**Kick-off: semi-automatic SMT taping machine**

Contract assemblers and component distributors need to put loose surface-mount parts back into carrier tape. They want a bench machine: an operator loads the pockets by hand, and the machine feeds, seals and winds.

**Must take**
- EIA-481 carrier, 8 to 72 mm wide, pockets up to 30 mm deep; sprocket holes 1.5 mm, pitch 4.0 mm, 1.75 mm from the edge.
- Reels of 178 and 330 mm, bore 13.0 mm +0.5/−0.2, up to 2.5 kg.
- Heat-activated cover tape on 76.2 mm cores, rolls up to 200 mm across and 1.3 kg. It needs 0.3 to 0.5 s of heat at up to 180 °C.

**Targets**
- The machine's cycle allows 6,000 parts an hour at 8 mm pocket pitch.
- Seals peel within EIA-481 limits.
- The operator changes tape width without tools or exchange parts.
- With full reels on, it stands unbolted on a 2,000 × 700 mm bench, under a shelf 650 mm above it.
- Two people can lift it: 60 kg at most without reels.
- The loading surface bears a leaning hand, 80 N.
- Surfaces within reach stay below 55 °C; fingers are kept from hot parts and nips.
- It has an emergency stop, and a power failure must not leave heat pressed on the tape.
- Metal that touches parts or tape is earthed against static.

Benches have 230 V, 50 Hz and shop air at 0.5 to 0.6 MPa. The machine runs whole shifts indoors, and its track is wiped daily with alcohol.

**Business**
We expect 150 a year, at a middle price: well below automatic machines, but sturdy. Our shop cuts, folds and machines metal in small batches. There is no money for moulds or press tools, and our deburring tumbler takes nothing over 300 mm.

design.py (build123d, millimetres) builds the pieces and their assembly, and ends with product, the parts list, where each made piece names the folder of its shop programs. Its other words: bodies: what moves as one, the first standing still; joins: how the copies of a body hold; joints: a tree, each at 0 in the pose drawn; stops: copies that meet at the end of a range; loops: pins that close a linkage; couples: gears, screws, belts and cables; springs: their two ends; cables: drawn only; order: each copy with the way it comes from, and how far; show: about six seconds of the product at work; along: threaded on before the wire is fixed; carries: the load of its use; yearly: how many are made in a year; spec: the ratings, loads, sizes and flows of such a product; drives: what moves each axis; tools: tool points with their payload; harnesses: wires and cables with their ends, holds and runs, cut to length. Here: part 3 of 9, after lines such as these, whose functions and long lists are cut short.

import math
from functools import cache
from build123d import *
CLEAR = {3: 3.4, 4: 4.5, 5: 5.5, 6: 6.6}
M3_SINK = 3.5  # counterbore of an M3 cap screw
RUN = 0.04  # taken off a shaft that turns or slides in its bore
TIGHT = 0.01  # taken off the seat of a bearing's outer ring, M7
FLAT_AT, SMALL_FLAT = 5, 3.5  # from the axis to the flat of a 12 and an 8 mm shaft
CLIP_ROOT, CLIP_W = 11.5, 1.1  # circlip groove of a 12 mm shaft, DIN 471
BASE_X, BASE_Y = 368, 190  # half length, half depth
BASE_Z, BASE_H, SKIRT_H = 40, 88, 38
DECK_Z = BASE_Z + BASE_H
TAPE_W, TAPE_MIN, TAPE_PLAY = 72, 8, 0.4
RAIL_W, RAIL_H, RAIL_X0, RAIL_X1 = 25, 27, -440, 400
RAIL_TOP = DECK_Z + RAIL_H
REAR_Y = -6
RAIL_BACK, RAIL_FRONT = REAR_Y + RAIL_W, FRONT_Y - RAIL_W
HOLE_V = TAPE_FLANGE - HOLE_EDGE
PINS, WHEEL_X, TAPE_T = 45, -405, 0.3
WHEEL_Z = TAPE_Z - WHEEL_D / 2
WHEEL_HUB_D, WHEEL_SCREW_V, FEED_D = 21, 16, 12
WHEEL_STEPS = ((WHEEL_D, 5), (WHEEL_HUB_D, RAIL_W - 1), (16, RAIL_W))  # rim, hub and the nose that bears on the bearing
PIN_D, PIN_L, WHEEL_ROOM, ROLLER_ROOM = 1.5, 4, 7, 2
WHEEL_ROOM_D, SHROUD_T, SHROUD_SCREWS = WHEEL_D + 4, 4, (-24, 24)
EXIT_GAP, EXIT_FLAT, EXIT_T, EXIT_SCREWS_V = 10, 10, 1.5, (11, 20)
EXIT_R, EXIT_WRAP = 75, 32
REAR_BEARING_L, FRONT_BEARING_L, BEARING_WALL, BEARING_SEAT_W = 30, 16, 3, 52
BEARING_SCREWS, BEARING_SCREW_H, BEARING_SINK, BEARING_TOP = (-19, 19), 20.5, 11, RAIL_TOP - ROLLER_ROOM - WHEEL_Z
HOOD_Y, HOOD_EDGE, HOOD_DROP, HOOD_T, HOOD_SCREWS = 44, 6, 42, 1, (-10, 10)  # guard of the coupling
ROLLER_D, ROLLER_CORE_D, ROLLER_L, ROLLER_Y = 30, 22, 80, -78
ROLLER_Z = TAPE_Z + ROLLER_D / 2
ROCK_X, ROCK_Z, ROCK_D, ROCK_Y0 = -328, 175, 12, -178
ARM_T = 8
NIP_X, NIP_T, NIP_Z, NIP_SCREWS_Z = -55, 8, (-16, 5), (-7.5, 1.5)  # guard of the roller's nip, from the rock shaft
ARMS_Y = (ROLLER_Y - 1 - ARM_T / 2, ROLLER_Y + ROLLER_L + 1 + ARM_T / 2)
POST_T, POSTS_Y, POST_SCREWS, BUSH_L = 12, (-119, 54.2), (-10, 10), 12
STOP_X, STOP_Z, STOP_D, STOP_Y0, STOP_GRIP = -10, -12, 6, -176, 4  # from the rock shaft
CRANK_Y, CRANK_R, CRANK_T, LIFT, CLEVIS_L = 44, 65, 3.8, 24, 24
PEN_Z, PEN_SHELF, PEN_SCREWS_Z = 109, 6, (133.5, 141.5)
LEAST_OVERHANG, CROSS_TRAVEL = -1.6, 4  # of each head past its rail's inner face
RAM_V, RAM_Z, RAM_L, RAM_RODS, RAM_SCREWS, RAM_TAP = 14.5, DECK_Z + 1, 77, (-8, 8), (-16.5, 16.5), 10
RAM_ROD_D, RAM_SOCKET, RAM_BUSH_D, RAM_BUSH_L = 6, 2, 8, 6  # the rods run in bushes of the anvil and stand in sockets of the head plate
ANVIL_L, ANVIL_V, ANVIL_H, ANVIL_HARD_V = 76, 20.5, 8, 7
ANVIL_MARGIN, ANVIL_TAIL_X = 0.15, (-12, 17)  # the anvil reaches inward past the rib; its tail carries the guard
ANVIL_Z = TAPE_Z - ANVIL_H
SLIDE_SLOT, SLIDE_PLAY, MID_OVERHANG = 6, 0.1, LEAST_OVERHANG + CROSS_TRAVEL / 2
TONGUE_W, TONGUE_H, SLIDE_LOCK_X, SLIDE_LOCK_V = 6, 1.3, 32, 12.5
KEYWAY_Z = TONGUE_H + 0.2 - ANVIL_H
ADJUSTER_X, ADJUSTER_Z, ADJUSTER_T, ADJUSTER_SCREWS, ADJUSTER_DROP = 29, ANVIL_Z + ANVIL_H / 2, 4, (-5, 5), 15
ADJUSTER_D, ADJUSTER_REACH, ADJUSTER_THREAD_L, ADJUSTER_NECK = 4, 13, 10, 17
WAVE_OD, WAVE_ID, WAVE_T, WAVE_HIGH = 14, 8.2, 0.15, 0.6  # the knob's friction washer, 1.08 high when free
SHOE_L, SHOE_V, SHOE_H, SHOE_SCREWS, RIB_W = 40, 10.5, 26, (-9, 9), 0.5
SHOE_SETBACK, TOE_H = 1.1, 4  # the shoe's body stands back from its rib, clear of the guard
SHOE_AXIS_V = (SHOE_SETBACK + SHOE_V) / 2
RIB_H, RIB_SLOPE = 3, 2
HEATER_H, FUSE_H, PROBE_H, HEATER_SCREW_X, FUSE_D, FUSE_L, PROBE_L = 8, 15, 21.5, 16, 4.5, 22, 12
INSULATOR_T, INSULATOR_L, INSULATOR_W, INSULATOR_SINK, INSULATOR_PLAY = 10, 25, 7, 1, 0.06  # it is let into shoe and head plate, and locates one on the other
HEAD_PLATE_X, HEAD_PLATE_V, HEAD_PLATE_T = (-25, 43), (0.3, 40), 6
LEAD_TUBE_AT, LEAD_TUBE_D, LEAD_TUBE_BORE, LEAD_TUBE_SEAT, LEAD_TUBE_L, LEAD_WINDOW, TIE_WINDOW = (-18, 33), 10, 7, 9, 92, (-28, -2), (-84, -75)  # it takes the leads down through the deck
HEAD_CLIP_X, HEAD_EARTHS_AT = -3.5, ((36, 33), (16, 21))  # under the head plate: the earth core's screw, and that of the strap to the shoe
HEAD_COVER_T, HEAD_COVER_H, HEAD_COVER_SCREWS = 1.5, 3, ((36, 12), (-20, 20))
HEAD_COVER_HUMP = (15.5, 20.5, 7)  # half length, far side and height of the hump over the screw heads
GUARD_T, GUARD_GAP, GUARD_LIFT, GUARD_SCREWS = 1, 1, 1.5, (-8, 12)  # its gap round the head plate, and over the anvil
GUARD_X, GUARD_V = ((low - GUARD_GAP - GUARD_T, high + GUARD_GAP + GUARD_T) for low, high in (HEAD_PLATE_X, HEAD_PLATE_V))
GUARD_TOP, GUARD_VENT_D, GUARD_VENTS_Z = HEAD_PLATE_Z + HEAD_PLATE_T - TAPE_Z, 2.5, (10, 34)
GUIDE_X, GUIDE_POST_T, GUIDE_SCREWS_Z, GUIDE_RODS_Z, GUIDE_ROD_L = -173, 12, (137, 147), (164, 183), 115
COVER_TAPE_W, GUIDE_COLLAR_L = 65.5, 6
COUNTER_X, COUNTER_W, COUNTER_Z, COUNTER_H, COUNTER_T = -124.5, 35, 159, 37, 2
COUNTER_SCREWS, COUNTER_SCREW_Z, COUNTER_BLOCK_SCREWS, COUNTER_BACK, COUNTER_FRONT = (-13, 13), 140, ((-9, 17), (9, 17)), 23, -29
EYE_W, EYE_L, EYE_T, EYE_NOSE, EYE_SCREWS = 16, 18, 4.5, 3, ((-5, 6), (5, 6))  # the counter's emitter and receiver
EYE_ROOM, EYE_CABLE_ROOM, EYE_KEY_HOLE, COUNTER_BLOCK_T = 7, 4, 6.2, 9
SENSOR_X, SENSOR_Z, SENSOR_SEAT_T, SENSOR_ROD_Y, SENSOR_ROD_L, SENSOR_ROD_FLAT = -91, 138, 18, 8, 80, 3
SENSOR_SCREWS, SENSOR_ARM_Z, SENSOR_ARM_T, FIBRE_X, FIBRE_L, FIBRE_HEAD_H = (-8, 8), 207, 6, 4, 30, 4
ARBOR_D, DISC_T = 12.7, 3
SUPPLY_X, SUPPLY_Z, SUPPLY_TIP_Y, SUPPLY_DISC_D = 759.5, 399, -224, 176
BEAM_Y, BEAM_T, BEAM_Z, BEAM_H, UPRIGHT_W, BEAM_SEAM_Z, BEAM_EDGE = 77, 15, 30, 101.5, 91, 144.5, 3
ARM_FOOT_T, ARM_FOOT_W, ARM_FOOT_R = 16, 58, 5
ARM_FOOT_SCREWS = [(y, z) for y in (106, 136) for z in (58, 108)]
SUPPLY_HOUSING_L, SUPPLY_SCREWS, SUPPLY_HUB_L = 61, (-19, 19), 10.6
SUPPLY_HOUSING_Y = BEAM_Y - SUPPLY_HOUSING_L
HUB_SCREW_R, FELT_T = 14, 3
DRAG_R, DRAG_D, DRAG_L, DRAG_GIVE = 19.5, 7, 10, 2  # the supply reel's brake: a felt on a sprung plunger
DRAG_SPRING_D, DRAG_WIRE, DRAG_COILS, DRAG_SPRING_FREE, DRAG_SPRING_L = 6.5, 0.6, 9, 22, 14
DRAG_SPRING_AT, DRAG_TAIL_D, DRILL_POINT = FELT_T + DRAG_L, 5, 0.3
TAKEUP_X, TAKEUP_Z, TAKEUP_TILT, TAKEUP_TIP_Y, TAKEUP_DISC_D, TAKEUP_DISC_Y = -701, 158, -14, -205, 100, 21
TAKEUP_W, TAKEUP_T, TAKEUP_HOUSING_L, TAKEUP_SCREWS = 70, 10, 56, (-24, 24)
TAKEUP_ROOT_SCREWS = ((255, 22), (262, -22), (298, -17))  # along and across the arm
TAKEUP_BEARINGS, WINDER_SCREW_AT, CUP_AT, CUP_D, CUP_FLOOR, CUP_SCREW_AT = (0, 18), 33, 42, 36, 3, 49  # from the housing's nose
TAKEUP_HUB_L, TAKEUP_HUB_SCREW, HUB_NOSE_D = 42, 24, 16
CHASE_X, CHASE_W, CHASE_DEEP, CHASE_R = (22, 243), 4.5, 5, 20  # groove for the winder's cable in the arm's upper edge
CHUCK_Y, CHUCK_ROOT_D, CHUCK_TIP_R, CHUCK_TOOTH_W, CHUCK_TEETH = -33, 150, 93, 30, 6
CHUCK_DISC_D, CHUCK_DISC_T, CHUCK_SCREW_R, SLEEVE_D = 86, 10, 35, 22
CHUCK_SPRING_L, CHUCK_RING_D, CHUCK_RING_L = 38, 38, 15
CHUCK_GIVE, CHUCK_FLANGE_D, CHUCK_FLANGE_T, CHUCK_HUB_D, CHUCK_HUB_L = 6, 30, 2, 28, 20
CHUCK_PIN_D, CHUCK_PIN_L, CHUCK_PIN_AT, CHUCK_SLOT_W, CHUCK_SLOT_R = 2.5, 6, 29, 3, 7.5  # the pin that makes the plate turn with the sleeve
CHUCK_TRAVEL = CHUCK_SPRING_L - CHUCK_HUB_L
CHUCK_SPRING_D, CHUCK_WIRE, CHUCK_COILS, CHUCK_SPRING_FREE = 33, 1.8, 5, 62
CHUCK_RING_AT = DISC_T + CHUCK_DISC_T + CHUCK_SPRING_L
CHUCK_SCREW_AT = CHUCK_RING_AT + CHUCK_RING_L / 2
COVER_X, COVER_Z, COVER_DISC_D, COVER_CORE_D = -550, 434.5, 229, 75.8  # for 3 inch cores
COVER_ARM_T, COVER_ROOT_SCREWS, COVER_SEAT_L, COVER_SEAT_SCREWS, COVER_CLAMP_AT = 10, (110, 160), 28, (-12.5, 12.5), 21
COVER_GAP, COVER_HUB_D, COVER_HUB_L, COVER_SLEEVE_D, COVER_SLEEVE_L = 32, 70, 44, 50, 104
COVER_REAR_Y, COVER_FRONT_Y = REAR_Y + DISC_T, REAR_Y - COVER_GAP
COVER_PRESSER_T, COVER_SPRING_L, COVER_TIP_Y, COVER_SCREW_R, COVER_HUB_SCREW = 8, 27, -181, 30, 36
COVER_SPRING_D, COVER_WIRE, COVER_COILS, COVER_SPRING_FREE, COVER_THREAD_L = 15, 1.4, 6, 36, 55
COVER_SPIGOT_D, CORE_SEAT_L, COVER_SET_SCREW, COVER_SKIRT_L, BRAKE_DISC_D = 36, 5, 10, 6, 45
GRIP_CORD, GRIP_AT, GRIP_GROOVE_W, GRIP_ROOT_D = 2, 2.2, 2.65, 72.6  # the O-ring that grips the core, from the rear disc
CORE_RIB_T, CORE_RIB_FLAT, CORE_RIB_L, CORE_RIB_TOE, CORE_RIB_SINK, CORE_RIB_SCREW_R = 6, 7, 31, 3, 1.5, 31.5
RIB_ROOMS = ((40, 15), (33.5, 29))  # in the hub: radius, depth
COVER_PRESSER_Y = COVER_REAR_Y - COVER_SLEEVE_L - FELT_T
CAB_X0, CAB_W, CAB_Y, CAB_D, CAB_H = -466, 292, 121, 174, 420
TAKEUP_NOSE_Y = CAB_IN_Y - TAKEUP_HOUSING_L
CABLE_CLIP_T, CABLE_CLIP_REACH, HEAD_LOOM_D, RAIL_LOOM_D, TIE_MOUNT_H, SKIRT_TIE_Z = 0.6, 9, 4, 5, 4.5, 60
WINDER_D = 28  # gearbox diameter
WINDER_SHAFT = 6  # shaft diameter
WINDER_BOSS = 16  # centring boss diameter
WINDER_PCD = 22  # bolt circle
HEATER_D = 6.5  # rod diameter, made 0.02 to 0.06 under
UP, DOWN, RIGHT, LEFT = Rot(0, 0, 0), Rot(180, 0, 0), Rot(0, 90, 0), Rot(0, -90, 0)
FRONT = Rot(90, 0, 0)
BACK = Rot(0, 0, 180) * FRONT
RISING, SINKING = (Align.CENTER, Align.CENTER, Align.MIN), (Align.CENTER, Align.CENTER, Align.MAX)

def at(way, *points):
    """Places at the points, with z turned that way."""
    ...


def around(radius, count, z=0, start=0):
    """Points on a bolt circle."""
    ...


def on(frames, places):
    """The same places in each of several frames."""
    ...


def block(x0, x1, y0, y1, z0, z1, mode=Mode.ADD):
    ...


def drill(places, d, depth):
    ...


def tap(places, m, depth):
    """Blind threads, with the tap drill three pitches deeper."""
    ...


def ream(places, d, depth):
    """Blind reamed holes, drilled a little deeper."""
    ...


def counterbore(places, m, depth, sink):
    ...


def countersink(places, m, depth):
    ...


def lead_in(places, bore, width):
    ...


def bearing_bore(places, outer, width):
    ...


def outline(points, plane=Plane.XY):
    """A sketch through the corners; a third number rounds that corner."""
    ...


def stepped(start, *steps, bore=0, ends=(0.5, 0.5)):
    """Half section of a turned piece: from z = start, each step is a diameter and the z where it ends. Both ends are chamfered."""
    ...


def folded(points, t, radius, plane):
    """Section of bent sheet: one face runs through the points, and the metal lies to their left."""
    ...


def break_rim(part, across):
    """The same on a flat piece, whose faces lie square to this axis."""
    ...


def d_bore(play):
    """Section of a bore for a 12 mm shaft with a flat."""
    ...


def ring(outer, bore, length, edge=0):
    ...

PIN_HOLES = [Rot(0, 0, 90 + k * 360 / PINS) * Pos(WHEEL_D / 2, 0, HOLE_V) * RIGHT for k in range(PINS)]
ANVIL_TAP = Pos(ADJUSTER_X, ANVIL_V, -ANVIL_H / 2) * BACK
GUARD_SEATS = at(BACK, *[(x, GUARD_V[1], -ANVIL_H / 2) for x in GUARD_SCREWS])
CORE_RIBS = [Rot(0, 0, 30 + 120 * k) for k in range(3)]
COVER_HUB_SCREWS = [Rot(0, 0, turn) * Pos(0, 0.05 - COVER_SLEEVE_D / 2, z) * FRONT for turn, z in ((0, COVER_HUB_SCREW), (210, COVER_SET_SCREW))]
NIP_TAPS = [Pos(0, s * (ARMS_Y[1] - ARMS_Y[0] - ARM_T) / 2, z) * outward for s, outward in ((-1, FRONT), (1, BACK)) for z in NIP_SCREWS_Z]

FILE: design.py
def make_pin_wheel():
    """45 pins at the 4 mm pitch of EIA-481. Origin: on the axis, in the rail's inner face."""
    with BuildPart() as part:
        revolve(stepped(0, *WHEEL_STEPS, bore=FEED_D, ends=(0.2, 0.2)), Axis.Z)
        lead_in([Pos(0, 0, RAIL_W)], FEED_D, 0.4)
        drill(PIN_HOLES, PIN_D, PIN_L)
        drill(at(FRONT, (0, -WHEEL_HUB_D / 2, WHEEL_SCREW_V)), 4, WHEEL_HUB_D / 2)
    return part.part


def make_feed_pin():
    """Set in the wheel with retaining compound; its cone enters the 1.5 mm sprocket holes of EIA-481. Origin: on the wheel's rim."""
    r = (PIN_D - RUN) / 2
    with BuildPart() as part:
        revolve(outline([(0, -PIN_L), (r - 0.2, -PIN_L), (r, 0.2 - PIN_L), (r, 0), (0.35, 1.2), (0, 1.2)], Plane.XZ), Axis.Z)
    return part.part


def make_driven_wheel():
    """Carries the tape's front edge on a stub of its own, so that no shaft crosses the pockets' way. Origin: on the axis, in the rail's inner face."""
    clip = RAIL_W + FRONT_BEARING_L
    with BuildPart() as part:
        revolve(stepped(0, *WHEEL_STEPS, (FEED_D, clip), (CLIP_ROOT, clip + CLIP_W), (FEED_D, clip + BEARING_WALL), ends=(0.1, 0.5)), Axis.Z)
    return part.part


def make_wheel_shroud():
    """Encloses the pins from where they leave the tape to where they enter the rail. Origin: on the wheel's axis, in the rail's inner face."""
    r, under, top = WHEEL_ROOM_D / 2 + SHROUD_T, DECK_Z - WHEEL_Z, RAIL_TOP - ROLLER_ROOM - WHEEL_Z
    with BuildPart() as part:
        with Locations(BACK):
            Cylinder(r, WHEEL_ROOM + 3, align=RISING)
        block(-r, r, 0, RAIL_W, under, r, Mode.SUBTRACT)
        block(-r, r, 0, WHEEL_SCREW_V + 5, under - SHROUD_T, under)
        extrude(outline([(-r, under), (-17, under), (-17, top), (-r, top, 5)], Plane.XZ), 0.5 - WHEEL_ROOM)
        drill([FRONT], WHEEL_ROOM_D, WHEEL_ROOM)
        drill([FRONT], WHEEL_HUB_D + 3, RAIL_W)
        drill(at(UP, *[(x, WHEEL_SCREW_V, under) for x in SHROUD_SCREWS]), CLEAR[3], SHROUD_T)
    return part.part


def make_exit_guide():
    """Keeps the sealed tape flat on the pins, and leads it up toward the reel. Origin: top edge of the rear rail's inner face, abreast of the screws."""
    climb = math.radians(EXIT_WRAP)
    tangent = EXIT_R * math.tan(climb / 2)
    knee, leg = -EXIT_FLAT / 2 - tangent, tangent + 4
    with BuildPart() as part:
        extrude(folded([(knee - leg * math.cos(climb), leg * math.sin(climb)), (knee, 0), (EXIT_FLAT / 2, 0)], EXIT_T, EXIT_R - EXIT_T, Plane.XZ.offset(-RAIL_W)), RAIL_W + TAPE_W)
        drill(at(DOWN, *[(0, v) for v in EXIT_SCREWS_V]), CLEAR[3], EXIT_T)
    return part.part


def bearing_seat(length, guard_screws=()):
    """Holds two bearings between its back wall and the rail."""
    back, x = length + BEARING_WALL, BEARING_SEAT_W / 2
    with BuildPart() as part:
        extrude(outline([(-x, -19, 12), (x, -19, 12), (x, BEARING_TOP, 2), (-x, BEARING_TOP, 2)]), back)
        drill([DOWN], 24, back)
        bearing_bore([DOWN], 28, length)
        counterbore(at(UP, *[(x, BEARING_SCREW_H, back) for x in BEARING_SCREWS]), 4, back, BEARING_SINK)
        for x in guard_screws:
            tap(at(BACK, (x, BEARING_TOP, HOOD_Y - RAIL_BACK)), 3, 7)
    return part.part


def make_rear_bearing_seat():
    return bearing_seat(REAR_BEARING_L, HOOD_SCREWS)


def make_front_bearing_seat():
    return bearing_seat(FRONT_BEARING_L)


def make_bearing_spacer():
    with BuildPart() as part:
        revolve(stepped(0, (27.8, REAR_BEARING_L - 16), bore=24, ends=(0.3, 0.3)), Axis.Z)
    return part.part


def make_coupling_guard():
    """Covers shaft and coupling up to the cabinet. Origin: on the rear bearing seat, between the two screws."""
    x = BEARING_SEAT_W / 2 + 0.5
    with BuildPart() as part:
        section = folded([(-x, -HOOD_DROP), (-x, 0), (x, 0), (x, -HOOD_DROP)], HOOD_T, HOOD_T, Plane.XZ.offset(HOOD_EDGE))
        extrude(section, HOOD_Y - HOOD_EDGE - CAB_Y + 2)
        drill(at(DOWN, *[(x, 0) for x in HOOD_SCREWS]), CLEAR[3], HOOD_T)
    return part.part


def make_roller_post():
    """Origin: middle of the rock shaft's bore."""
    foot = DECK_Z - ROCK_Z
    with BuildPart() as part:
        extrude(outline([(-15.5, foot), (15.5, foot), (15.5, 13, 1), (-15.5, 13, 1)], Plane.XZ), POST_T / 2, both=True)
        drill(at(BACK, (0, POST_T / 2, 0)), 16, POST_T)
        drill(at(BACK, (STOP_X, POST_T / 2, STOP_Z)), STOP_D, POST_T)
        tap(at(DOWN, *[(x, 0, foot) for x in POST_SCREWS]), 4, 10)
        drill(at(RIGHT, (15.5, 0, STOP_Z)), 4, 15.5 - STOP_X)
        drill(at(RIGHT, (15.5, 0, STOP_Z)), CLEAR[4], 12)
    return part.part


def make_rock_shaft():
    """z is the machine's y."""
    clip = POSTS_Y[1] + POST_T / 2 + 0.2
    with BuildPart() as part:
        revolve(stepped(ROCK_Y0, (ROCK_D - RUN, clip), (CLIP_ROOT, clip + CLIP_W), (ROCK_D - RUN, clip + 4)), Axis.Z)
        for y in (*ARMS_Y, CRANK_Y):  # flats for the set screws
            block(-6, 6, FLAT_AT, 7, y - 4, y + 3, Mode.SUBTRACT)
    return part.part


def make_stop_rod():
    """The roller arms come down on it. Origin: the front end."""
    with BuildPart() as part:
        revolve(stepped(0, (STOP_D - RUN / 2, POSTS_Y[1] + POST_T / 2 - STOP_Y0)), Axis.Z)
        drill(at(RIGHT, (STOP_D / 2, 0, STOP_GRIP)), 3, STOP_D)
    return part.part


def make_roller_arm():
    """Origin: middle of the rock shaft's bore."""
    x, z, under = WHEEL_X - ROCK_X, ROLLER_Z - ROCK_Z, STOP_Z + STOP_D / 2
    with BuildPart() as part:
        extrude(outline([(13, under, 3), (13, 13, 3), (-15, 13, 20), (x - 8, z + 10, 6), (x - 8, z - 8, 6), (x + 10, z - 8, 10), (-25, under, 20)], Plane.XZ), ARM_T / 2, both=True)
        drill(at(BACK, (0, ARM_T / 2, 0)), ROCK_D, ARM_T)
        drill(at(BACK, (x, ARM_T / 2, z)), 8, ARM_T)
        drill(at(UP, (0, 0, 13), (x, 0, z + 13)), 4, 13)
        drill(at(BACK, *[(NIP_X, ARM_T / 2, z) for z in NIP_SCREWS_Z]), CLEAR[3], ARM_T)
    return part.part


def make_nip_guard():
    """Ties the roller arms together, and keeps fingers from where the tape runs under the roller."""
    y = NIP_TAPS[-1].position.Y
    with BuildPart() as part:
        block(-NIP_T / 2, NIP_T / 2, -y, y, *NIP_Z)
        tap(NIP_TAPS, 3, 13)
        drill(NIP_TAPS, CLEAR[3], 4)
    return part.part


def make_roller_crank():
    """Origin: middle of the rock shaft's bore."""
    with BuildPart() as part:
        extrude(outline([(-10, -10, 8), (10, -10, 5), (18, -7, 5), (CRANK_R + 11, -5, 4), (CRANK_R + 11, 5, 4), (18, 7, 5), (10, 13, 5), (-10, 13, 3)], Plane.XZ), ARM_T / 2, both=True)
        for s in (-1, 1):  # the blade enters the clevis
            block(12, CRANK_R + 11, s * CRANK_T / 2, s * ARM_T, -10, 13, Mode.SUBTRACT)
        with BuildSketch(Plane.XZ):
            Circle(ROCK_D / 2)
            with Locations((CRANK_R + 2, 0)):
                SlotCenterToCenter(7, 4.1)
        extrude(amount=ARM_T, both=True, mode=Mode.SUBTRACT)
        drill(at(UP, (0, 0, 13)), 4, 13)
    return part.part


def make_roller_axle():
    """Origin: the roller's front face."""
    with BuildPart() as part:
        revolve(stepped(-ARM_T - 1, (8, 5), (10, ROLLER_L - 5), (8, ROLLER_L + ARM_T + 1)), Axis.Z)
    return part.part


def make_roller_core():
    with BuildPart() as part:
        revolve(stepped(0, (ROLLER_CORE_D, ROLLER_L), bore=14), Axis.Z)
        bearing_bore([DOWN, Pos(0, 0, ROLLER_L)], 16, 5)
    return part.part


def make_roller_tyre():
    pins = REAR_Y + HOLE_V - ROLLER_Y
    with BuildPart() as part:
        revolve(stepped(0, (ROLLER_D, pins - 1), (ROLLER_D - 4, pins + 1), (ROLLER_D, ROLLER_L), bore=ROLLER_CORE_D), Axis.Z)
    return part.part


def make_cylinder_bracket():
    """Origin: the roller cylinder's shoulder."""
    back, top = RAIL_BACK - CRANK_Y, ANVIL_Z - 0.5 - PEN_Z
    with BuildPart() as part:
        extrude(outline([(back, 0), (12, 0), (12, PEN_SHELF), (back + 8, PEN_SHELF, 4.5), (back + 8, top), (back, top)], Plane.YZ), 12, both=True)
        drill([DOWN], 12.2, PEN_SHELF)
        drill(at(FRONT, *[(0, back, z - PEN_Z) for z in PEN_SCREWS_Z]), CLEAR[4], 8)
    return part.part


# ---------------------------------------------------------------- Sealing heads; origins lie in the plane of the seal's inner edge

def make_anvil():
    """Slides across the rail on a tongue, guides the head's rods, and carries the cylinder under it on two sleeves."""
    x, (left, right), back = ANVIL_L / 2 - 0.3, ANVIL_TAIL_X, GUARD_V[1] - GUARD_T
    tail = [(right, ANVIL_V, 3.5), (right, back, 1), (left, back, 1), (left, ANVIL_V, 3.5)]
    with BuildPart() as part:
        extrude(outline([(-x, 1), (8 - x, -ANVIL_MARGIN), (x - 8, -ANVIL_MARGIN), (x, 1), (x, ANVIL_V, 1), *tail, (-x, ANVIL_V, 1)]), -ANVIL_H)
        block(ADJUSTER_X - TONGUE_W / 2, ADJUSTER_X + TONGUE_W / 2, -ANVIL_MARGIN, ANVIL_V, -ANVIL_H, KEYWAY_Z, Mode.SUBTRACT)
        with BuildSketch():
            with Locations((-SLIDE_LOCK_X, SLIDE_LOCK_V + MID_OVERHANG)):
                SlotCenterToCenter(CROSS_TRAVEL, CLEAR[4], rotation=90)
        extrude(amount=-ANVIL_H, mode=Mode.SUBTRACT)
        counterbore(at(UP, *[(x, RAM_V, 0) for x in RAM_SCREWS]), 3, ANVIL_H, M3_SINK)
        drill(at(UP, *[(x, RAM_V, 0) for x in RAM_RODS]), RAM_BUSH_D, ANVIL_H)
        tap(on(GUARD_SEATS, [Pos(0, 0, -GUARD_T)]), 3, 8)
        tap([ANVIL_TAP], 3, ADJUSTER_THREAD_L + 1)
    return part.part


def make_slide_sleeve():
    return ring(SLIDE_SLOT - SLIDE_PLAY, CLEAR[3], ANVIL_Z - RAM_Z, 0.2)


def make_adjuster_plate():
    """Origin: on the rail's flank, on the adjusting screw's axis."""
    with BuildPart() as part:
        block(-9, 9, -ADJUSTER_DROP - 5, 8, 0, ADJUSTER_T)
        fillet(part.edges().filter_by(Axis.Z), 2)
        drill([DOWN], ADJUSTER_D, ADJUSTER_T)
        drill(at(DOWN, *[(x, -ADJUSTER_DROP) for x in ADJUSTER_SCREWS]), CLEAR[3], ADJUSTER_T)
    return part.part


def make_adjusting_screw():
    """Each flute moves the seal by 0.05. Its groove takes a DIN 6799 clip. Origin: as its plate's."""
    journal, seat = ADJUSTER_D - RUN, ADJUSTER_T + WAVE_HIGH
    with BuildPart() as part:
        revolve(stepped(-ADJUSTER_REACH, (3, -2), (journal, -0.65), (3.2, 0), (journal, ADJUSTER_T + 0.1), (8, seat), (WAVE_OD, seat + ADJUSTER_NECK), (18, seat + ADJUSTER_NECK + 6)), Axis.Z)
        drill(at(UP, *around(10, 10, seat + ADJUSTER_NECK + 6)), 4, 6)  # flutes
    return part.part

def insulator_seat(z):
    with BuildSketch(Plane.XY.offset(z)) as sketch:
        with Locations((0, SHOE_AXIS_V)):
            SlotOverall(INSULATOR_L, INSULATOR_W)
    extrude(sketch.sketch, INSULATOR_SINK, mode=Mode.SUBTRACT)


def make_sealing_shoe():
    with BuildPart() as part:
        section = [(0, 0), (RIB_W, 0), (RIB_W, RIB_H - RIB_SLOPE), (RIB_W + RIB_SLOPE, RIB_H), (SHOE_V, RIB_H), (SHOE_V, SHOE_H), (SHOE_SETBACK, SHOE_H), (SHOE_SETBACK, TOE_H), (0, TOE_H)]
        extrude(outline(section, Plane.YZ), SHOE_L / 2, both=True)
        drill(at(RIGHT, (SHOE_L / 2, SHOE_AXIS_V, HEATER_H)), HEATER_D, SHOE_L)
        drill(at(RIGHT, (SHOE_L / 2, SHOE_AXIS_V, FUSE_H)), FUSE_D, SHOE_L)
        insulator_seat(SHOE_H - INSULATOR_SINK)
        tap(at(UP, *[(x, SHOE_AXIS_V, SHOE_H - INSULATOR_SINK) for x in SHOE_SCREWS]), 3, 4.8)
        drill(at(UP, *[(s * HEATER_SCREW_X, SHOE_AXIS_V, SHOE_H) for s in (-1, 1)]), 3, SHOE_H - HEATER_H)  # the heater's set screw and the earth screw
        tap(at(BACK, (0, SHOE_V, PROBE_H)), 4, 5.6)
    return part.part


def make_insulator():
    """Its play in the shoe closes as it warms."""
    with BuildPart() as part:
        with BuildSketch():
            with Locations((0, SHOE_AXIS_V)):
                SlotOverall(INSULATOR_L - 0.3, INSULATOR_W - INSULATOR_PLAY)
        extrude(amount=INSULATOR_T)
        drill(at(DOWN, *[(x, SHOE_AXIS_V, 0) for x in SHOE_SCREWS]), CLEAR[3], INSULATOR_T)
    return part.part


def make_head_plate():
    """Carries the shoe and the lead tube, and closes the guard at the top."""
    rods = at(DOWN, *[(x, RAM_V) for x in RAM_RODS])
    with BuildPart() as part:
        block(*HEAD_PLATE_X, *HEAD_PLATE_V, 0, HEAD_PLATE_T)
        fillet(part.edges().filter_by(Axis.Z), 1.5)
        insulator_seat(0)
        drill(rods, RAM_ROD_D, RAM_SOCKET)
        drill(rods + at(DOWN, *[(x, SHOE_AXIS_V) for x in SHOE_SCREWS]), CLEAR[3], HEAD_PLATE_T)
        drill(at(DOWN, *[(s * HEATER_SCREW_X, SHOE_AXIS_V) for s in (-1, 1)]), CLEAR[3], HEAD_PLATE_T)  # a key reaches the heater's set screw and the earth screw
        drill(at(DOWN, LEAD_TUBE_AT), LEAD_TUBE_SEAT, HEAD_PLATE_T)
        drill(at(DOWN, *HEAD_EARTHS_AT, *HEAD_COVER_SCREWS, (HEAD_CLIP_X, LEAD_TUBE_AT[1] - CABLE_CLIP_REACH)), 3, HEAD_PLATE_T)
    return part.part


def make_head_cover():
    """Keeps hands off the warm head plate and its screws, with air between, and stays under the cover tape. Origin: on the plate's top face."""
    (x0, x1), (v0, v1), t = HEAD_PLATE_X, HEAD_PLATE_V, HEAD_COVER_T
    hump_x, hump_v, hump_h = HEAD_COVER_HUMP
    with BuildPart() as part:
        block(x0, x1, v0, v1, 0, HEAD_COVER_H)
        fillet(part.edges().filter_by(Axis.Z), 1.5)
        block(-hump_x, hump_x, v0, hump_v, 0, hump_h)
        block(x0 + t, x1 - t, v0 + t, v1 - t, 0, HEAD_COVER_H - t, Mode.SUBTRACT)
        block(t - hump_x, hump_x - t, v0 + t, hump_v - t, 0, hump_h - t, Mode.SUBTRACT)
        with Locations(*at(UP, *HEAD_COVER_SCREWS)):
            Cylinder(3.5, HEAD_COVER_H, align=RISING)
        drill(at(UP, *[(x, v, HEAD_COVER_H) for x, v in HEAD_COVER_SCREWS]), CLEAR[3], HEAD_COVER_H)
        drill(at(UP, *[(x, v, HEAD_COVER_H) for x in range(4, 33, 7) for v in (27, 34)]), GUARD_VENT_D, HEAD_COVER_H)
        drill(at(UP, (0, 6, hump_h), (0, 14, hump_h)), GUARD_VENT_D, hump_h)
    return part.part


def make_lead_tube():
    """Pressed into the head plate's bare bore, which earths it. The leads enter by its side inside the guard, and are tied where they leave it under the deck. Origin: its shoulder."""
    r, mouth = LEAD_TUBE_D / 2, HEAD_PLATE_T - LEAD_TUBE_L
    with BuildPart() as part:
        revolve(stepped(mouth, (LEAD_TUBE_D, 0), (LEAD_TUBE_SEAT + RUN, HEAD_PLATE_T), bore=LEAD_TUBE_BORE, ends=(0.3, 0.3)), Axis.Z)
        lead_in([Pos(0, 0, mouth) * DOWN], LEAD_TUBE_BORE, 0.6)
        for window in (LEAD_WINDOW, TIE_WINDOW):
            block(0, r, -r, r, *window, Mode.SUBTRACT)
    return part.part


def make_shoe_guard():
    """With its back it goes all round shoe, probe and leads. The head moves inside it, and only the tape passes under it. Origin: as the anvil's."""
    (x0, x1), (v0, v1) = GUARD_X, GUARD_V
    with BuildPart() as part:
        extrude(folded([(x0, v1), (x0, v0), (x1, v0), (x1, v1)], GUARD_T, GUARD_T, Plane.XY.offset(GUARD_LIFT)), GUARD_TOP - GUARD_LIFT)
        drill(at(LEFT, *[(x0, v, z) for v in (10, 17, 24) for z in GUARD_VENTS_Z]), GUARD_VENT_D, GUARD_T)
    return part.part


def make_guard_back():
    """Welded between the guard's ends. Its foot is screwed to the anvil, which draws off its heat. Origin: as the anvil's."""
    (x0, x1), v = GUARD_X, GUARD_V[1]
    with BuildPart() as part:
        block(x0 + GUARD_T, x1 - GUARD_T, v - GUARD_T, v, GUARD_LIFT, GUARD_TOP)
        block(*ANVIL_TAIL_X, v - GUARD_T, v, -ANVIL_H, GUARD_LIFT)
        drill(at(BACK, (ADJUSTER_X, v, -ANVIL_H / 2)), WAVE_OD + 2, GUARD_T)  # clears the adjusting screw
        drill(GUARD_SEATS, CLEAR[3], GUARD_T)
        drill(at(BACK, *[(x, v, GUARD_VENTS_Z[0]) for x in range(-19, 38, 7)]), GUARD_VENT_D, GUARD_T)
    return part.part


# ---------------------------------------------------------------- Cover tape guide, counter, pocket sensor

def make_guide_post():
    """Origin: on the back of the rear rail, at the deck."""
    with BuildPart() as part:
        extrude(outline([(-10, 2), (10, 2), (10, 25, 6.5), (13, 28), (13, 64), (11, 66), (-10, 66)], Plane.XZ), -GUIDE_POST_T)
        counterbore(at(BACK, *[(0, GUIDE_POST_T, z - DECK_Z) for z in GUIDE_SCREWS_Z]), 4, GUIDE_POST_T, 4)
        drill(at(FRONT, *[(0, 0, z - DECK_Z) for z in GUIDE_RODS_Z]), 8, GUIDE_POST_T)
        drill(at(RIGHT, *[(13, GUIDE_POST_T / 2, z - DECK_Z) for z in GUIDE_RODS_Z]), 4, 13)
    return part.part


def make_tape_guide_rod():
    return ring(8 - RUN / 2, 0, GUIDE_ROD_L, 0.5)


def set_collar(outer, bore, length, m):
    """Origin: the middle. The set screw stands on +y."""
    with BuildPart() as part:
        revolve(stepped(-length / 2, (outer, length / 2), bore=bore), Axis.Z)
        lead_in([Pos(0, 0, length / 2), DOWN * Pos(0, 0, length / 2)], bore, 0.4)
        drill(at(BACK, (0, outer / 2, 0)), m, outer / 2)
    return part.part


def make_guide_collar():
    return set_collar(16, 8, GUIDE_COLLAR_L, 3)


def make_counter_bracket():
    """Origin: top face, over the back of the rear rail."""
    with BuildPart() as part:
        extrude(folded([(COUNTER_BACK + 2, 0), (0, 0), (0, -27)], COUNTER_T, 4, Plane.YZ), COUNTER_W / 2, both=True)
        with BuildSketch(Plane.XZ):
            with Locations(*[(x, COUNTER_SCREW_Z - 1.5 - COUNTER_Z) for x in COUNTER_SCREWS]):
                SlotCenterToCenter(5, CLEAR[3], rotation=90)
        extrude(amount=-COUNTER_T, mode=Mode.SUBTRACT)
        countersink(at(DOWN, *[(x, y, -COUNTER_T) for x, y in COUNTER_BLOCK_SCREWS]), 3, COUNTER_T)
    return part.part


def make_counter_block():
    with BuildPart() as part:
        block(-14.5, 14.5, COUNTER_FRONT, COUNTER_BACK, 0, COUNTER_BLOCK_T)
        fillet(part.edges().filter_by(Axis.Z), 2)
        drill(at(DOWN, *COUNTER_BLOCK_SCREWS, *[(x, HOLE_V - RAIL_W + y) for x, y in EYE_SCREWS]), 3, COUNTER_BLOCK_T)
        drill(at(DOWN, (0, HOLE_V - RAIL_W)), PIN_D, COUNTER_BLOCK_T)  # narrows the beam to one sprocket hole
        tap(at(BACK, (0, COUNTER_BACK, 3.5)), 3, 7)
    return part.part


def make_counter_box():
    x = COUNTER_W / 2 - 0.5
    with BuildPart() as part:
        block(-x, x, COUNTER_FRONT - 0.5 - COUNTER_T, COUNTER_BACK + COUNTER_T, 0, COUNTER_H)
        fillet(part.edges().filter_by(Axis.Z) + part.edges().group_by(Axis.Z)[-1], 1)
        block(COUNTER_T - x, x - COUNTER_T, COUNTER_FRONT - 0.5, COUNTER_BACK, 0, COUNTER_H - COUNTER_T, Mode.SUBTRACT)
        drill(at(BACK, (0, COUNTER_BACK + COUNTER_T, 3.5)), CLEAR[3], COUNTER_T)
        block(-x, COUNTER_T - x, 12, 17, 0, 24, Mode.SUBTRACT)  # way out for the sensor's cable
    return part.part


def make_sensor_seat():
    """Origin: lower edge, on the back of the rear rail."""
    with BuildPart() as part:
        block(-13, 13, 0, SENSOR_SEAT_T, 0, 16)
        drill(at(DOWN, (0, SENSOR_ROD_Y)), 8, 16)
        counterbore(at(BACK, *[(x, SENSOR_SEAT_T, 5) for x in SENSOR_SCREWS]), 3, SENSOR_SEAT_T, 4)
        drill(at(BACK, (0, SENSOR_SEAT_T, 10)), 4, SENSOR_SEAT_T - SENSOR_ROD_Y)
    return part.part


def make_sensor_rod():
    with BuildPart() as part:
        revolve(stepped(0, (8 - RUN / 2, SENSOR_ROD_L)), Axis.Z)
        for s in (-1, 1):  # spanner flats, just over the seat
            block(-4, 4, s * SENSOR_ROD_FLAT, s * 4, 17, 25, Mode.SUBTRACT)
    return part.part


def make_sensor_arm():
    """Origin: underside, on the rod's axis."""
    with BuildPart() as part:
        block(-7, 8.5, -73, 10, 0, SENSOR_ARM_T)
        fillet(part.edges().filter_by(Axis.Z), 1)
        with BuildSketch():
            Circle(4)
            with Locations((FIBRE_X, -51)):
                SlotCenterToCenter(34, 4.2, rotation=90)  # reaches the pockets of every tape width
        extrude(amount=SENSOR_ARM_T, mode=Mode.SUBTRACT)
        drill(at(BACK, (0, 10, SENSOR_ARM_T / 2)), 3, 10)
    return part.part


# ---------------------------------------------------------------- Supply arm

def make_supply_beam():
    """Origin: lower corner of the front face, at the end plate."""
    x0, x1, seam = SUPPLY_X - UPRIGHT_W / 2 - BASE_X, SUPPLY_X + UPRIGHT_W / 2 - BASE_X, BEAM_SEAM_Z - BEAM_Z
    with BuildPart() as part:
        extrude(outline([(0, 0), (x1, 0, 28), (x1, seam), (x0, seam), (x0, BEAM_H, 10), (0, BEAM_H)]), -BEAM_T)
        rim = part.edges().filter_by(Axis.Z, reverse=True).filter_by(lambda e: e.center().X > 1 and e.center().Y < seam - 0.1)
        chamfer(rim, BEAM_EDGE)
    return part.part


def make_supply_upright():
    """Origin: front face, on the spindle's axis."""
    drop = SUPPLY_Z - BEAM_SEAM_Z
    with BuildPart() as part:
        with BuildSketch():
            Circle(UPRIGHT_W / 2)
            Rectangle(UPRIGHT_W, drop, align=(Align.CENTER, Align.MAX))
        extrude(amount=-BEAM_T)
        chamfer(part.edges().filter_by(Plane.XY).filter_by(lambda e: e.center().Y > 0.1 - drop), BEAM_EDGE)
        drill([UP], 22, BEAM_T)
        counterbore(at(DOWN, *[(x, 0, -BEAM_T) for x in SUPPLY_SCREWS]), 4, BEAM_T, 4)
    return part.part


def make_arm_foot():
    """Origin: lower corner, where the beam's back meets the end plate."""
    with BuildPart() as part:
        extrude(outline([(0, 0), (ARM_FOOT_T, 0), (ARM_FOOT_T, ARM_FOOT_W), (0, ARM_FOOT_W, ARM_FOOT_R)]), BEAM_H)
        drill(at(LEFT, *[(0, y - BEAM_Y - BEAM_T, z - BEAM_Z) for y, z in ARM_FOOT_SCREWS]), 6, ARM_FOOT_T)
    return part.part


def make_supply_housing():
    """Origin: the nose, z toward the arm."""
    with BuildPart() as part:
        revolve(stepped(0, (50, SUPPLY_HOUSING_L), bore=24), Axis.Z)
        bearing_bore([DOWN, Pos(0, 0, SUPPLY_HOUSING_L)], 28, 8)
        tap(at(UP, *[(x, 0, SUPPLY_HOUSING_L) for x in SUPPLY_SCREWS]), 4, 10.5)
        depth = DISC_T + SUPPLY_HUB_L + DRAG_SPRING_AT + DRAG_SPRING_L - SUPPLY_HOUSING_Y
        drill(at(DOWN, (0, DRAG_R)), DRAG_D, depth)  # for the brake
        with Locations((0, DRAG_R, depth)):
            Cone(DRAG_D / 2, 0, DRILL_POINT * DRAG_D, align=RISING, mode=Mode.SUBTRACT)
    return part.part


def make_supply_spindle():
    """z is the machine's y."""
    with BuildPart() as part:
        revolve(stepped(SUPPLY_TIP_Y, (ARBOR_D, SUPPLY_HOUSING_Y), (12, BEAM_Y), (CLIP_ROOT, BEAM_Y + CLIP_W), (12, BEAM_Y + 6), ends=(3.5, 0.5)), Axis.Z)
    return part.part


def make_supply_hub():
    """Its nose bears on the inner ring of the front bearing."""
    with BuildPart() as part:
        revolve(stepped(0, (48, SUPPLY_HUB_L), (HUB_NOSE_D, SUPPLY_HOUSING_Y - DISC_T), bore=ARBOR_D + RUN / 2, ends=(0.5, 0.2)), Axis.Z)
        drill(at(DOWN, *around(HUB_SCREW_R, 3, 0, 30)), 3, SUPPLY_HUB_L)
        drill(at(BACK, (0, 24, SUPPLY_HUB_L / 2)), 4, 24)
    return part.part


def make_supply_disc():
    with BuildPart() as part:
        Cylinder(SUPPLY_DISC_D / 2, DISC_T, align=RISING)
        drill([DOWN], 13, DISC_T)
        countersink(at(DOWN, *around(HUB_SCREW_R, 3, 0, 30)), 3, DISC_T)
    return part.part


def make_drag_felt():
    return ring(DRAG_D - 0.5, 0, FELT_T)


def make_drag_plunger():
    """Its tail guides the spring, and meets the hole's end before the spring is solid."""
    tail = DRAG_SPRING_L - DRAG_GIVE + DRILL_POINT * (DRAG_D - DRAG_TAIL_D)
    with BuildPart() as part:
        revolve(stepped(0, (DRAG_D - 2 * RUN, DRAG_L), (DRAG_TAIL_D, DRAG_L + tail), ends=(0.2, 0)), Axis.Z)
    return part.part


def make_drag_spring():
    return ring(DRAG_SPRING_D, DRAG_SPRING_D - 2 * DRAG_WIRE, DRAG_SPRING_L)


def make_reel_felt():
    return ring(44, 35, FELT_T)


# ---------------------------------------------------------------- Take-up arm

def make_take_up_arm():
    """Origin: front face, on the spindle's axis. The tongue inside the cabinet passes under the feed motor."""
    y, middle, length = TAKEUP_W / 2, sum(CHASE_X) / 2, CHASE_X[1] - CHASE_X[0]
    with BuildPart() as part:
        extrude(outline([(-30, -y, 4), (310, -y, 4), (310, 2, 4), (265, 2, 4), (265, y, 4), (-30, y, 4)]), -TAKEUP_T)
        break_rim(part, Axis.Z)
        drill([UP], CUP_D + 0.3, TAKEUP_T)
        drill(at(UP, *[(0, y) for y in TAKEUP_SCREWS]), CLEAR[5], TAKEUP_T)
        drill(at(UP, *TAKEUP_ROOT_SCREWS), 5, TAKEUP_T)
        with BuildSketch(Plane.XZ.offset(-y)):  # cable groove, which curves out to the back at both ends
            with Locations((middle, (CHASE_W - TAKEUP_T) / 2)):
                RectangleRounded(length + 2 * CHASE_R, 3 * CHASE_R, CHASE_R, align=(Align.CENTER, Align.MAX))
            with Locations((middle, -TAKEUP_T)):
                SlotOverall(length - 8, TAKEUP_T - CHASE_W, mode=Mode.SUBTRACT)  # its rear wall ends round, short of the bends
        extrude(amount=CHASE_DEEP, mode=Mode.SUBTRACT)
    return part.part


def make_take_up_housing():
    """Origin: the nose, z toward the arm."""
    back = [Pos(0, 0, TAKEUP_HOUSING_L)]
    with BuildPart() as part:
        revolve(stepped(0, (60, TAKEUP_HOUSING_L), bore=24), Axis.Z)
        bearing_bore([DOWN], 28, 8)
        drill(back, 28 - TIGHT, TAKEUP_HOUSING_L - TAKEUP_BEARINGS[1])
        drill(back, 30, TAKEUP_HOUSING_L - TAKEUP_BEARINGS[1] - 8.5)
        drill(back, CUP_D, TAKEUP_HOUSING_L - CUP_AT)
        lead_in([Pos(0, 0, TAKEUP_BEARINGS[1] + 8.5)], 28 - TIGHT, 0.5)
        lead_in(back, CUP_D, 0.5)
        tap(at(UP, *[(0, y, TAKEUP_HOUSING_L) for y in TAKEUP_SCREWS]), 5, 11.5)
        drill(at(RIGHT, (30, 0, WINDER_SCREW_AT)), 5, 30)  # reaches the spindle's set screw
        drill(at(RIGHT, (30, 0, CUP_SCREW_AT)), 4, 30)
    return part.part


def make_motor_cup():
    with BuildPart() as part:
        revolve(stepped(0, (CUP_D - RUN, 26), bore=WINDER_BOSS + 0.1), Axis.Z)
        drill([Pos(0, 0, 26)], WINDER_D + 1, 26 - CUP_FLOOR)
        lead_in([Pos(0, 0, 26)], WINDER_D + 1, 0.5)
        drill(at(DOWN, *around(WINDER_PCD / 2, 4, 0, 45)), CLEAR[3], CUP_FLOOR)
    return part.part


def make_take_up_spindle():
    """Origin: the shoulder at the housing's nose, z toward the arm."""
    clip, end = TAKEUP_BEARINGS[1] + 8, CUP_AT - 3.5
    with BuildPart() as part:
        revolve(stepped(TAKEUP_TIP_Y - TAKEUP_NOSE_Y, (ARBOR_D, 0), (12, clip), (CLIP_ROOT, clip + CLIP_W), (12, end), ends=(3.5, 0.5)), Axis.Z)
        ream([Pos(0, 0, end)], WINDER_SHAFT, 10)
        drill(at(RIGHT, (6, 0, WINDER_SCREW_AT)), 3, 6)
    return part.part


def make_take_up_hub():
    """Its nose bears on the inner ring of the front bearing."""
    with BuildPart() as part:
        revolve(stepped(0, (44, TAKEUP_HUB_L - 8), (30, TAKEUP_HUB_L), (HUB_NOSE_D, TAKEUP_NOSE_Y - TAKEUP_DISC_Y - DISC_T), bore=ARBOR_D + RUN / 2, ends=(0.5, 0.2)), Axis.Z)
        tap(at(DOWN, *around(HUB_SCREW_R, 3, 0, 30)), 3, 8.5)
        drill(at(BACK, (0, 22, TAKEUP_HUB_SCREW)), 4, 22)
    return part.part


def make_take_up_disc():
    with BuildPart() as part:
        Cylinder(TAKEUP_DISC_D / 2, DISC_T, align=RISING)
        drill([DOWN], 13, DISC_T)
        drill(at(DOWN, *around(HUB_SCREW_R, 3, 0, 30)), CLEAR[3], DISC_T)
    return part.part


def make_reel_boss():
    """Brings the reel in line with the track and carries one of the two felts that it slips between."""
    with BuildPart() as part:
        revolve(stepped(0, (44, TAKEUP_DISC_Y - FELT_T), bore=13), Axis.Z)
        counterbore(at(DOWN, *around(HUB_SCREW_R, 3, 0, 30)), 3, TAKEUP_DISC_Y, M3_SINK)
    return part.part


# ---------------------------------------------------------------- Reel chucks

def make_chuck_plate():
    with BuildPart() as part:
        with BuildSketch():
            Circle(CHUCK_ROOT_D / 2)
            with PolarLocations(CHUCK_TIP_R, CHUCK_TEETH):
                Rectangle(30, CHUCK_TOOTH_W, align=(Align.MAX, Align.CENTER))
        extrude(amount=DISC_T)
        fillet(part.edges().filter_by(Axis.Z), 1)
        drill([DOWN], CHUCK_FLANGE_D + 1, DISC_T)
        countersink(at(DOWN, *around(CHUCK_SCREW_R, 4, 0, 45)), 3, DISC_T)
    return part.part


def make_chuck_disc():
    """Its hub guides it on the sleeve, centres the spring, and meets the ring before the spring is solid."""
    recess, length = CHUCK_GIVE + CHUCK_FLANGE_T - DISC_T, CHUCK_DISC_T + CHUCK_HUB_L
    with BuildPart() as part:
        revolve(stepped(0, (CHUCK_DISC_D, CHUCK_DISC_T), (CHUCK_HUB_D, length), bore=SLEEVE_D), Axis.Z)
        chamfer(part.edges().filter_by(GeomType.CIRCLE).group_by(SortBy.RADIUS)[-1].sort_by(Axis.Z)[-1], 0.5)
        drill([DOWN], CHUCK_FLANGE_D + 1, recess)  # for the sleeve's flange
        lead_in([DOWN * Pos(0, 0, -recess), Pos(0, 0, length)], SLEEVE_D, 0.5)
        drill(at(DOWN, *around(CHUCK_SCREW_R, 4, 0, 45)), 3, CHUCK_DISC_T)
        drill(at(RIGHT, (CHUCK_HUB_D / 2, 0, CHUCK_PIN_AT - DISC_T)), CHUCK_PIN_D, CHUCK_PIN_L)
    return part.part


def make_chuck_sleeve():
    """Its flange lies back from the plate's face: pushed on before it is clamped, it leaves the spring to press the reel."""
    flange, length = CHUCK_GIVE + CHUCK_FLANGE_T, CHUCK_RING_AT + CHUCK_RING_L
    with BuildPart() as part:
        revolve(stepped(CHUCK_GIVE, (CHUCK_FLANGE_D, flange), (SLEEVE_D - 2 * RUN, CHUCK_RING_AT), (20.04, length), bore=ARBOR_D + 0.1), Axis.Z)
        lead_in([DOWN * Pos(0, 0, -CHUCK_GIVE), Pos(0, 0, length)], ARBOR_D + 0.1, 0.5)
        drill(at(RIGHT, (11, 0, CHUCK_SCREW_AT)), CLEAR[4], 11)
        with BuildSketch(Plane.YZ.offset(CHUCK_SLOT_R)):  # keyway for the disc's pin
            with Locations((0, CHUCK_PIN_AT + CHUCK_TRAVEL / 2)):
                SlotCenterToCenter(CHUCK_TRAVEL + 1, CHUCK_SLOT_W, rotation=90)
        extrude(amount=SLEEVE_D, mode=Mode.SUBTRACT)
    return part.part


def make_chuck_ring():
    with BuildPart() as part:
        revolve(stepped(0, (CHUCK_RING_D, CHUCK_RING_L), bore=20, ends=(0.5, 1)), Axis.Z)
        lead_in([DOWN], 20, 0.5)
        drill(at(RIGHT, (CHUCK_RING_D / 2, 0, CHUCK_RING_L / 2)), 4, CHUCK_RING_D / 2)
    return part.part


def make_chuck_spring():
    return ring(CHUCK_SPRING_D, CHUCK_SPRING_D - 2 * CHUCK_WIRE, CHUCK_SPRING_L)


# ---------------------------------------------------------------- Cover tape holder; z points toward the operator

def make_cover_arm():
    """Origin: rear face, on the spindle's axis."""
    half = [(-19.5, 16), (-14.5, 21), (CAB_X0 - COVER_X, 24.5), (COVER_ROOT_SCREWS[1] + 15, 24.5, 2)]
    with BuildPart() as part:
        extrude(outline(half + [(x, -y, *rest) for x, y, *rest in half[::-1]]), COVER_ARM_T)
        counterbore(at(DOWN, *[(0, y) for y in COVER_SEAT_SCREWS]), 5, COVER_ARM_T, 4)
        drill(at(DOWN, *[(x, 0) for x in COVER_ROOT_SCREWS]), 5, COVER_ARM_T)
    return part.part


def make_cover_spindle_seat():
    with BuildPart() as part:
        with BuildSketch():
            RectangleRounded(24, 41, 2)
            Circle(6, mode=Mode.SUBTRACT)
        extrude(amount=COVER_SEAT_L)
        tap(at(DOWN, *[(0, y) for y in COVER_SEAT_SCREWS]), 5, 11.5)
        drill(at(BACK, (0, 20.5, COVER_CLAMP_AT)), 5, 20.5)
    return part.part


def make_cover_spindle():
    root = CAB_Y - COVER_ARM_T
    with BuildPart() as part:
        revolve(stepped(0, (12 - RUN, root - COVER_PRESSER_Y + COVER_PRESSER_T - 2), (8, root - COVER_TIP_Y), ends=(0.5, 1.5)), Axis.Z)
        block(-6, 6, -7, -FLAT_AT, root - COVER_PRESSER_Y - 2, root - COVER_PRESSER_Y + COVER_PRESSER_T, Mode.SUBTRACT)  # keeps the brake disc from turning
    return part.part


def make_cover_collar():
    return set_collar(32, 12, 10, 4)


def make_cover_felt():
    return ring(32, 12.5, FELT_T)


def make_cover_sleeve():
    """The rear disc is bonded right behind its seat, so that the whole roll lies against it, and an O-ring in the seat passes the brake's torque on to the core."""
    shoulder, length, d = COVER_REAR_Y - REAR_Y, COVER_SLEEVE_L + COVER_SKIRT_L, COVER_SLEEVE_D - 0.1
    grip, seat = shoulder + GRIP_AT, shoulder + CORE_SEAT_L
    with BuildPart() as part:
        revolve(stepped(0, (COVER_SPIGOT_D - 0.1, DISC_T), (COVER_CORE_D, grip - GRIP_GROOVE_W / 2), (GRIP_ROOT_D, grip + GRIP_GROOVE_W / 2), (COVER_CORE_D, seat),
                        (d, seat + CORE_RIB_L - CORE_RIB_TOE - 0.5), (d - 2 * CORE_RIB_SINK - 0.4, seat + CORE_RIB_L + 0.5), (d, length), bore=14), Axis.Z)
        chamfer(part.edges().filter_by(GeomType.CIRCLE).filter_by(lambda e: abs(e.arc_center.Z - seat) < 0.01).sort_by(SortBy.RADIUS)[-1], 0.8)
        drill([Pos(0, 0, length)], BRAKE_DISC_D + 1, COVER_SKIRT_L)
        drill([DOWN, Pos(0, 0, COVER_SLEEVE_L)], 16, BUSH_L)
        lead_in([DOWN, Pos(0, 0, COVER_SLEEVE_L)], 16, 0.5)
        countersink(on(CORE_RIBS, at(DOWN, (CORE_RIB_SCREW_R, 0, DISC_T))), 3, CORE_SEAT_L)
    return part.part


def make_rear_cover_disc():
    return ring(COVER_DISC_D, COVER_SPIGOT_D, DISC_T)


def make_front_cover_disc():
    with BuildPart() as part:
        with BuildSketch():
            Circle(COVER_DISC_D / 2)
            Circle(COVER_SLEEVE_D / 2 + 0.25, mode=Mode.SUBTRACT)
            with Locations((0, 67)):
                SlotOverall(46, 6, rotation=90, mode=Mode.SUBTRACT)  # shows how much tape is left
            with Locations(*CORE_RIBS):
                Rectangle(COVER_CORE_D / 2 + 0.5, CORE_RIB_T + 1, align=(Align.MIN, Align.CENTER), mode=Mode.SUBTRACT)
        extrude(amount=DISC_T)
        countersink(at(DOWN, *around(COVER_SCREW_R, 3, 0, 90)), 3, DISC_T)
    return part.part


def make_core_rib():
    """Three of them lift the roll's core on to its seat as it is pushed home, and keep it from tipping. The toe lies in a groove of the sleeve. Origin: middle of the seat's face."""
    root, crest, heel = (COVER_SLEEVE_D - 0.1) / 2, COVER_CORE_D / 2, CORE_RIB_L - CORE_RIB_TOE
    with BuildPart() as part:
        section = [(root, 0), (crest, 0), (crest, CORE_RIB_FLAT, 5), (root - 0.3, CORE_RIB_L), (root - CORE_RIB_SINK, CORE_RIB_L), (root - CORE_RIB_SINK, heel), (root, heel)]
        extrude(outline(section, Plane.XZ), CORE_RIB_T / 2, both=True)
        tap(at(DOWN, (CORE_RIB_SCREW_R, 0)), 3, 7)
    return part.part


def make_cover_hub():
    with BuildPart() as part:
        revolve(stepped(0, (COVER_HUB_D, COVER_HUB_L), bore=COVER_SLEEVE_D), Axis.Z)
        lead_in([DOWN, Pos(0, 0, COVER_HUB_L)], COVER_SLEEVE_D, 0.5)
        for reach, depth in RIB_ROOMS:
            with BuildSketch():
                with Locations(*on(CORE_RIBS, [Pos(reach / 2, 0)])):
                    SlotOverall(reach, CORE_RIB_T + 2)
            extrude(amount=depth, mode=Mode.SUBTRACT)
        tap(at(DOWN, *around(COVER_SCREW_R, 3, 0, 90)), 3, 6)
        drill(on(COVER_HUB_SCREWS, [DOWN * Pos(0, 0, 2)]), 4, 15)
    return part.part


def make_brake_disc():
    with BuildPart() as part:
        Cylinder(BRAKE_DISC_D / 2, COVER_PRESSER_T, align=RISING)  # it enters the sleeve's skirt
        extrude(d_bore(0.15), COVER_PRESSER_T, mode=Mode.SUBTRACT)
    return part.part


def make_brake_spring():
    return ring(COVER_SPRING_D, COVER_SPRING_D - 2 * COVER_WIRE, COVER_SPRING_L)


def make_brake_nut():
    with BuildPart() as part:
        revolve(stepped(0, (20, 4), (14, 9), (22, 20), bore=8), Axis.Z)
        drill(at(UP, *around(12.7, 8, 20)), 5, 11)  # flutes
    return part.part


# ---------------------------------------------------------------- Cabinet; origins lie at the lower left corner, behind the front plate

def cabinet_spots(*spots, y=0):
    return at(BACK, *[(x - CAB_X0, y, z - BASE_Z) for x, z in spots])
